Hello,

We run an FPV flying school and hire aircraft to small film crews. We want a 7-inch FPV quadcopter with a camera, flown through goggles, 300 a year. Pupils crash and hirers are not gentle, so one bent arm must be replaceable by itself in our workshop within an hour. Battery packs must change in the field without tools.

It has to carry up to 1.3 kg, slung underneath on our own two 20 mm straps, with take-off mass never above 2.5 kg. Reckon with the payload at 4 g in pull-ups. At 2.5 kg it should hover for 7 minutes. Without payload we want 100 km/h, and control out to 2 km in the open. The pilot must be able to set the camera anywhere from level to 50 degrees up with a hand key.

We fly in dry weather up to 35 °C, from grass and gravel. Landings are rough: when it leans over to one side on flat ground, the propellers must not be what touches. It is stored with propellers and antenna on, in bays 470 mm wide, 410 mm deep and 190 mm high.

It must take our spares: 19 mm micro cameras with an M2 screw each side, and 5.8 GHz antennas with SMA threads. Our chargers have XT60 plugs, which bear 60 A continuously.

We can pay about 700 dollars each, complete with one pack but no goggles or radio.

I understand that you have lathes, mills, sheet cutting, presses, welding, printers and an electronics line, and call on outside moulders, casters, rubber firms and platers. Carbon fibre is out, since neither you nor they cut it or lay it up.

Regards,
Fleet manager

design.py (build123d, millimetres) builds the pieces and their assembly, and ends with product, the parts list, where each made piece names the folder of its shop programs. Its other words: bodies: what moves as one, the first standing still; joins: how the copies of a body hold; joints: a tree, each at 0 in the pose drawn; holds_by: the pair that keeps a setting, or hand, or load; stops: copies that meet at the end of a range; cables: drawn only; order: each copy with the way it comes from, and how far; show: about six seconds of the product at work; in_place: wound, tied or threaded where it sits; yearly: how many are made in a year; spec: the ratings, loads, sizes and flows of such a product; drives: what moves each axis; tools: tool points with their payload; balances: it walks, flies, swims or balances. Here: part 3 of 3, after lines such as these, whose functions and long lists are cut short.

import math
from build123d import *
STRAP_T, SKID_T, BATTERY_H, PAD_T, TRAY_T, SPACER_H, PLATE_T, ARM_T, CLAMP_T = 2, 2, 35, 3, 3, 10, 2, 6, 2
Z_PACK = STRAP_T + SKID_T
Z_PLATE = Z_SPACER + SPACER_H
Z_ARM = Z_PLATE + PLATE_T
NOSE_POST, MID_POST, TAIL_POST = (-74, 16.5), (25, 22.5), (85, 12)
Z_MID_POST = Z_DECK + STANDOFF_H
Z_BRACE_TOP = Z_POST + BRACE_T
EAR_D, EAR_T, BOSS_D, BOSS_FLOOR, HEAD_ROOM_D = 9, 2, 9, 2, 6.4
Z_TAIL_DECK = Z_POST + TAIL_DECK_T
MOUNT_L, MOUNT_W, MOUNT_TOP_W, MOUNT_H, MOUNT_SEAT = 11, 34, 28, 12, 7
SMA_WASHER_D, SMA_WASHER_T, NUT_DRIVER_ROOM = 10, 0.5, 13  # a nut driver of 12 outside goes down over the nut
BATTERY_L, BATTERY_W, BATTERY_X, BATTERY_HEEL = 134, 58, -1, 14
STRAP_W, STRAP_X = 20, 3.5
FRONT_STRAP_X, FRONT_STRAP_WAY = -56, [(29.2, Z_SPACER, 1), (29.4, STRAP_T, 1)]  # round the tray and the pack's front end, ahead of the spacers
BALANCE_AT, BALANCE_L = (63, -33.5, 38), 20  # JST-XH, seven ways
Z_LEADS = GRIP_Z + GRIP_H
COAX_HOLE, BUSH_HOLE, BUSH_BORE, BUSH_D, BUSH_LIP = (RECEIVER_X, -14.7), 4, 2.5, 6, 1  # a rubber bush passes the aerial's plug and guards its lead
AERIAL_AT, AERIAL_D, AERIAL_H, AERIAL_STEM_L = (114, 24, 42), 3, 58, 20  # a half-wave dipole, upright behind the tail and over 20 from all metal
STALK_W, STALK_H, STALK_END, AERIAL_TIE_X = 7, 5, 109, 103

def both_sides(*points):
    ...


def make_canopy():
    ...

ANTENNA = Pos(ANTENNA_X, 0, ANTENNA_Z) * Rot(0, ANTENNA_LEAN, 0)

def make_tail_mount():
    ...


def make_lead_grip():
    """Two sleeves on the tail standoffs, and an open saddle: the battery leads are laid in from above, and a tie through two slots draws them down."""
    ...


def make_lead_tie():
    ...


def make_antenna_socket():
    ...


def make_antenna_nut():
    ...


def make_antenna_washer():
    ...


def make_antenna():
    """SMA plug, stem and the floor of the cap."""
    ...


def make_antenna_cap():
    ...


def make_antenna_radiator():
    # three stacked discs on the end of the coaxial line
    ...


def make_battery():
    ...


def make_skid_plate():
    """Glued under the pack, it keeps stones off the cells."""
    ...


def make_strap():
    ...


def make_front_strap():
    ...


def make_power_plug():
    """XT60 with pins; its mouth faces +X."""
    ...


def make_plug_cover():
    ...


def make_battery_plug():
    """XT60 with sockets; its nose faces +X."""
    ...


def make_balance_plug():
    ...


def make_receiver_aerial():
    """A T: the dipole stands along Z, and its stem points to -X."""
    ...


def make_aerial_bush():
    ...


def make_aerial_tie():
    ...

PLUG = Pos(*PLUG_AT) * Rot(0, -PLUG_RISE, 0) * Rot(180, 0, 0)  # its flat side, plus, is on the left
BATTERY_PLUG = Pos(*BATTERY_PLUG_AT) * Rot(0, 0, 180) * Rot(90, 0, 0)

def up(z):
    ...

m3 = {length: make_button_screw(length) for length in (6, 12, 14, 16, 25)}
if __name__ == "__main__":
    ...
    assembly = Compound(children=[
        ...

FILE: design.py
        Pos(*COAX_HOLE, Z_PLATE) * make_aerial_bush(),  # Aerial bush-1
        Pos(*AERIAL_AT) * make_receiver_aerial(),  # Receiver aerial-1
        Pos(AERIAL_TIE_X, *AERIAL_AT[1:]) * make_aerial_tie(),  # Aerial tie-1
        Pos(TAIL_POST[0], 0, Z_ARM) * make_lead_grip(),  # Lead grip-1
        Pos(TAIL_POST[0], 0, Z_LEADS) * make_lead_tie(),  # Lead tie-1
        PLUG * make_power_plug(),  # Power plug-1
        PLUG * make_plug_cover(),  # Plug cover-1
        Location() * make_canopy(),  # Canopy-1
        *[Pos(x, y, Z_BRACE_TOP + EAR_T) * m3[12] for x, y in both_sides(NOSE_POST)],  # Nose screw
        *[Pos(x, y, Z_MID_POST + BOSS_FLOOR) * m3[12] for x, y in both_sides(MID_POST)],  # Canopy screw
        Location() * make_tail_mount(),  # Tail mount-1
        *[Pos(x, y, Z_TAIL_DECK + MOUNT_SEAT) * m3[16] for x, y in both_sides(TAIL_POST)],  # Tail screw
        ANTENNA * make_antenna_socket(),  # Antenna socket-1
        ANTENNA * make_antenna_washer(),  # Antenna washer-1
        ANTENNA * up(SMA_WASHER_T) * make_antenna_nut(),  # Antenna nut-1
        ANTENNA * make_antenna(),  # Antenna-1
        ANTENNA * make_antenna_cap(),  # Antenna cap-1
        ANTENNA * make_antenna_radiator(),  # Antenna radiator-1
        Pos(BATTERY_X, 0, Z_PACK) * make_battery(),  # Battery-1
        Pos(BATTERY_X, 0, STRAP_T) * make_skid_plate(),  # Skid plate-1
        BATTERY_PLUG * make_battery_plug(),  # Battery plug-1
        Pos(*BALANCE_AT) * make_balance_plug(),  # Balance plug-1
        Pos(STRAP_X, 0) * make_strap(),  # Strap-1
        Pos(FRONT_STRAP_X, 0) * make_front_strap(),  # Front strap-1
    ])
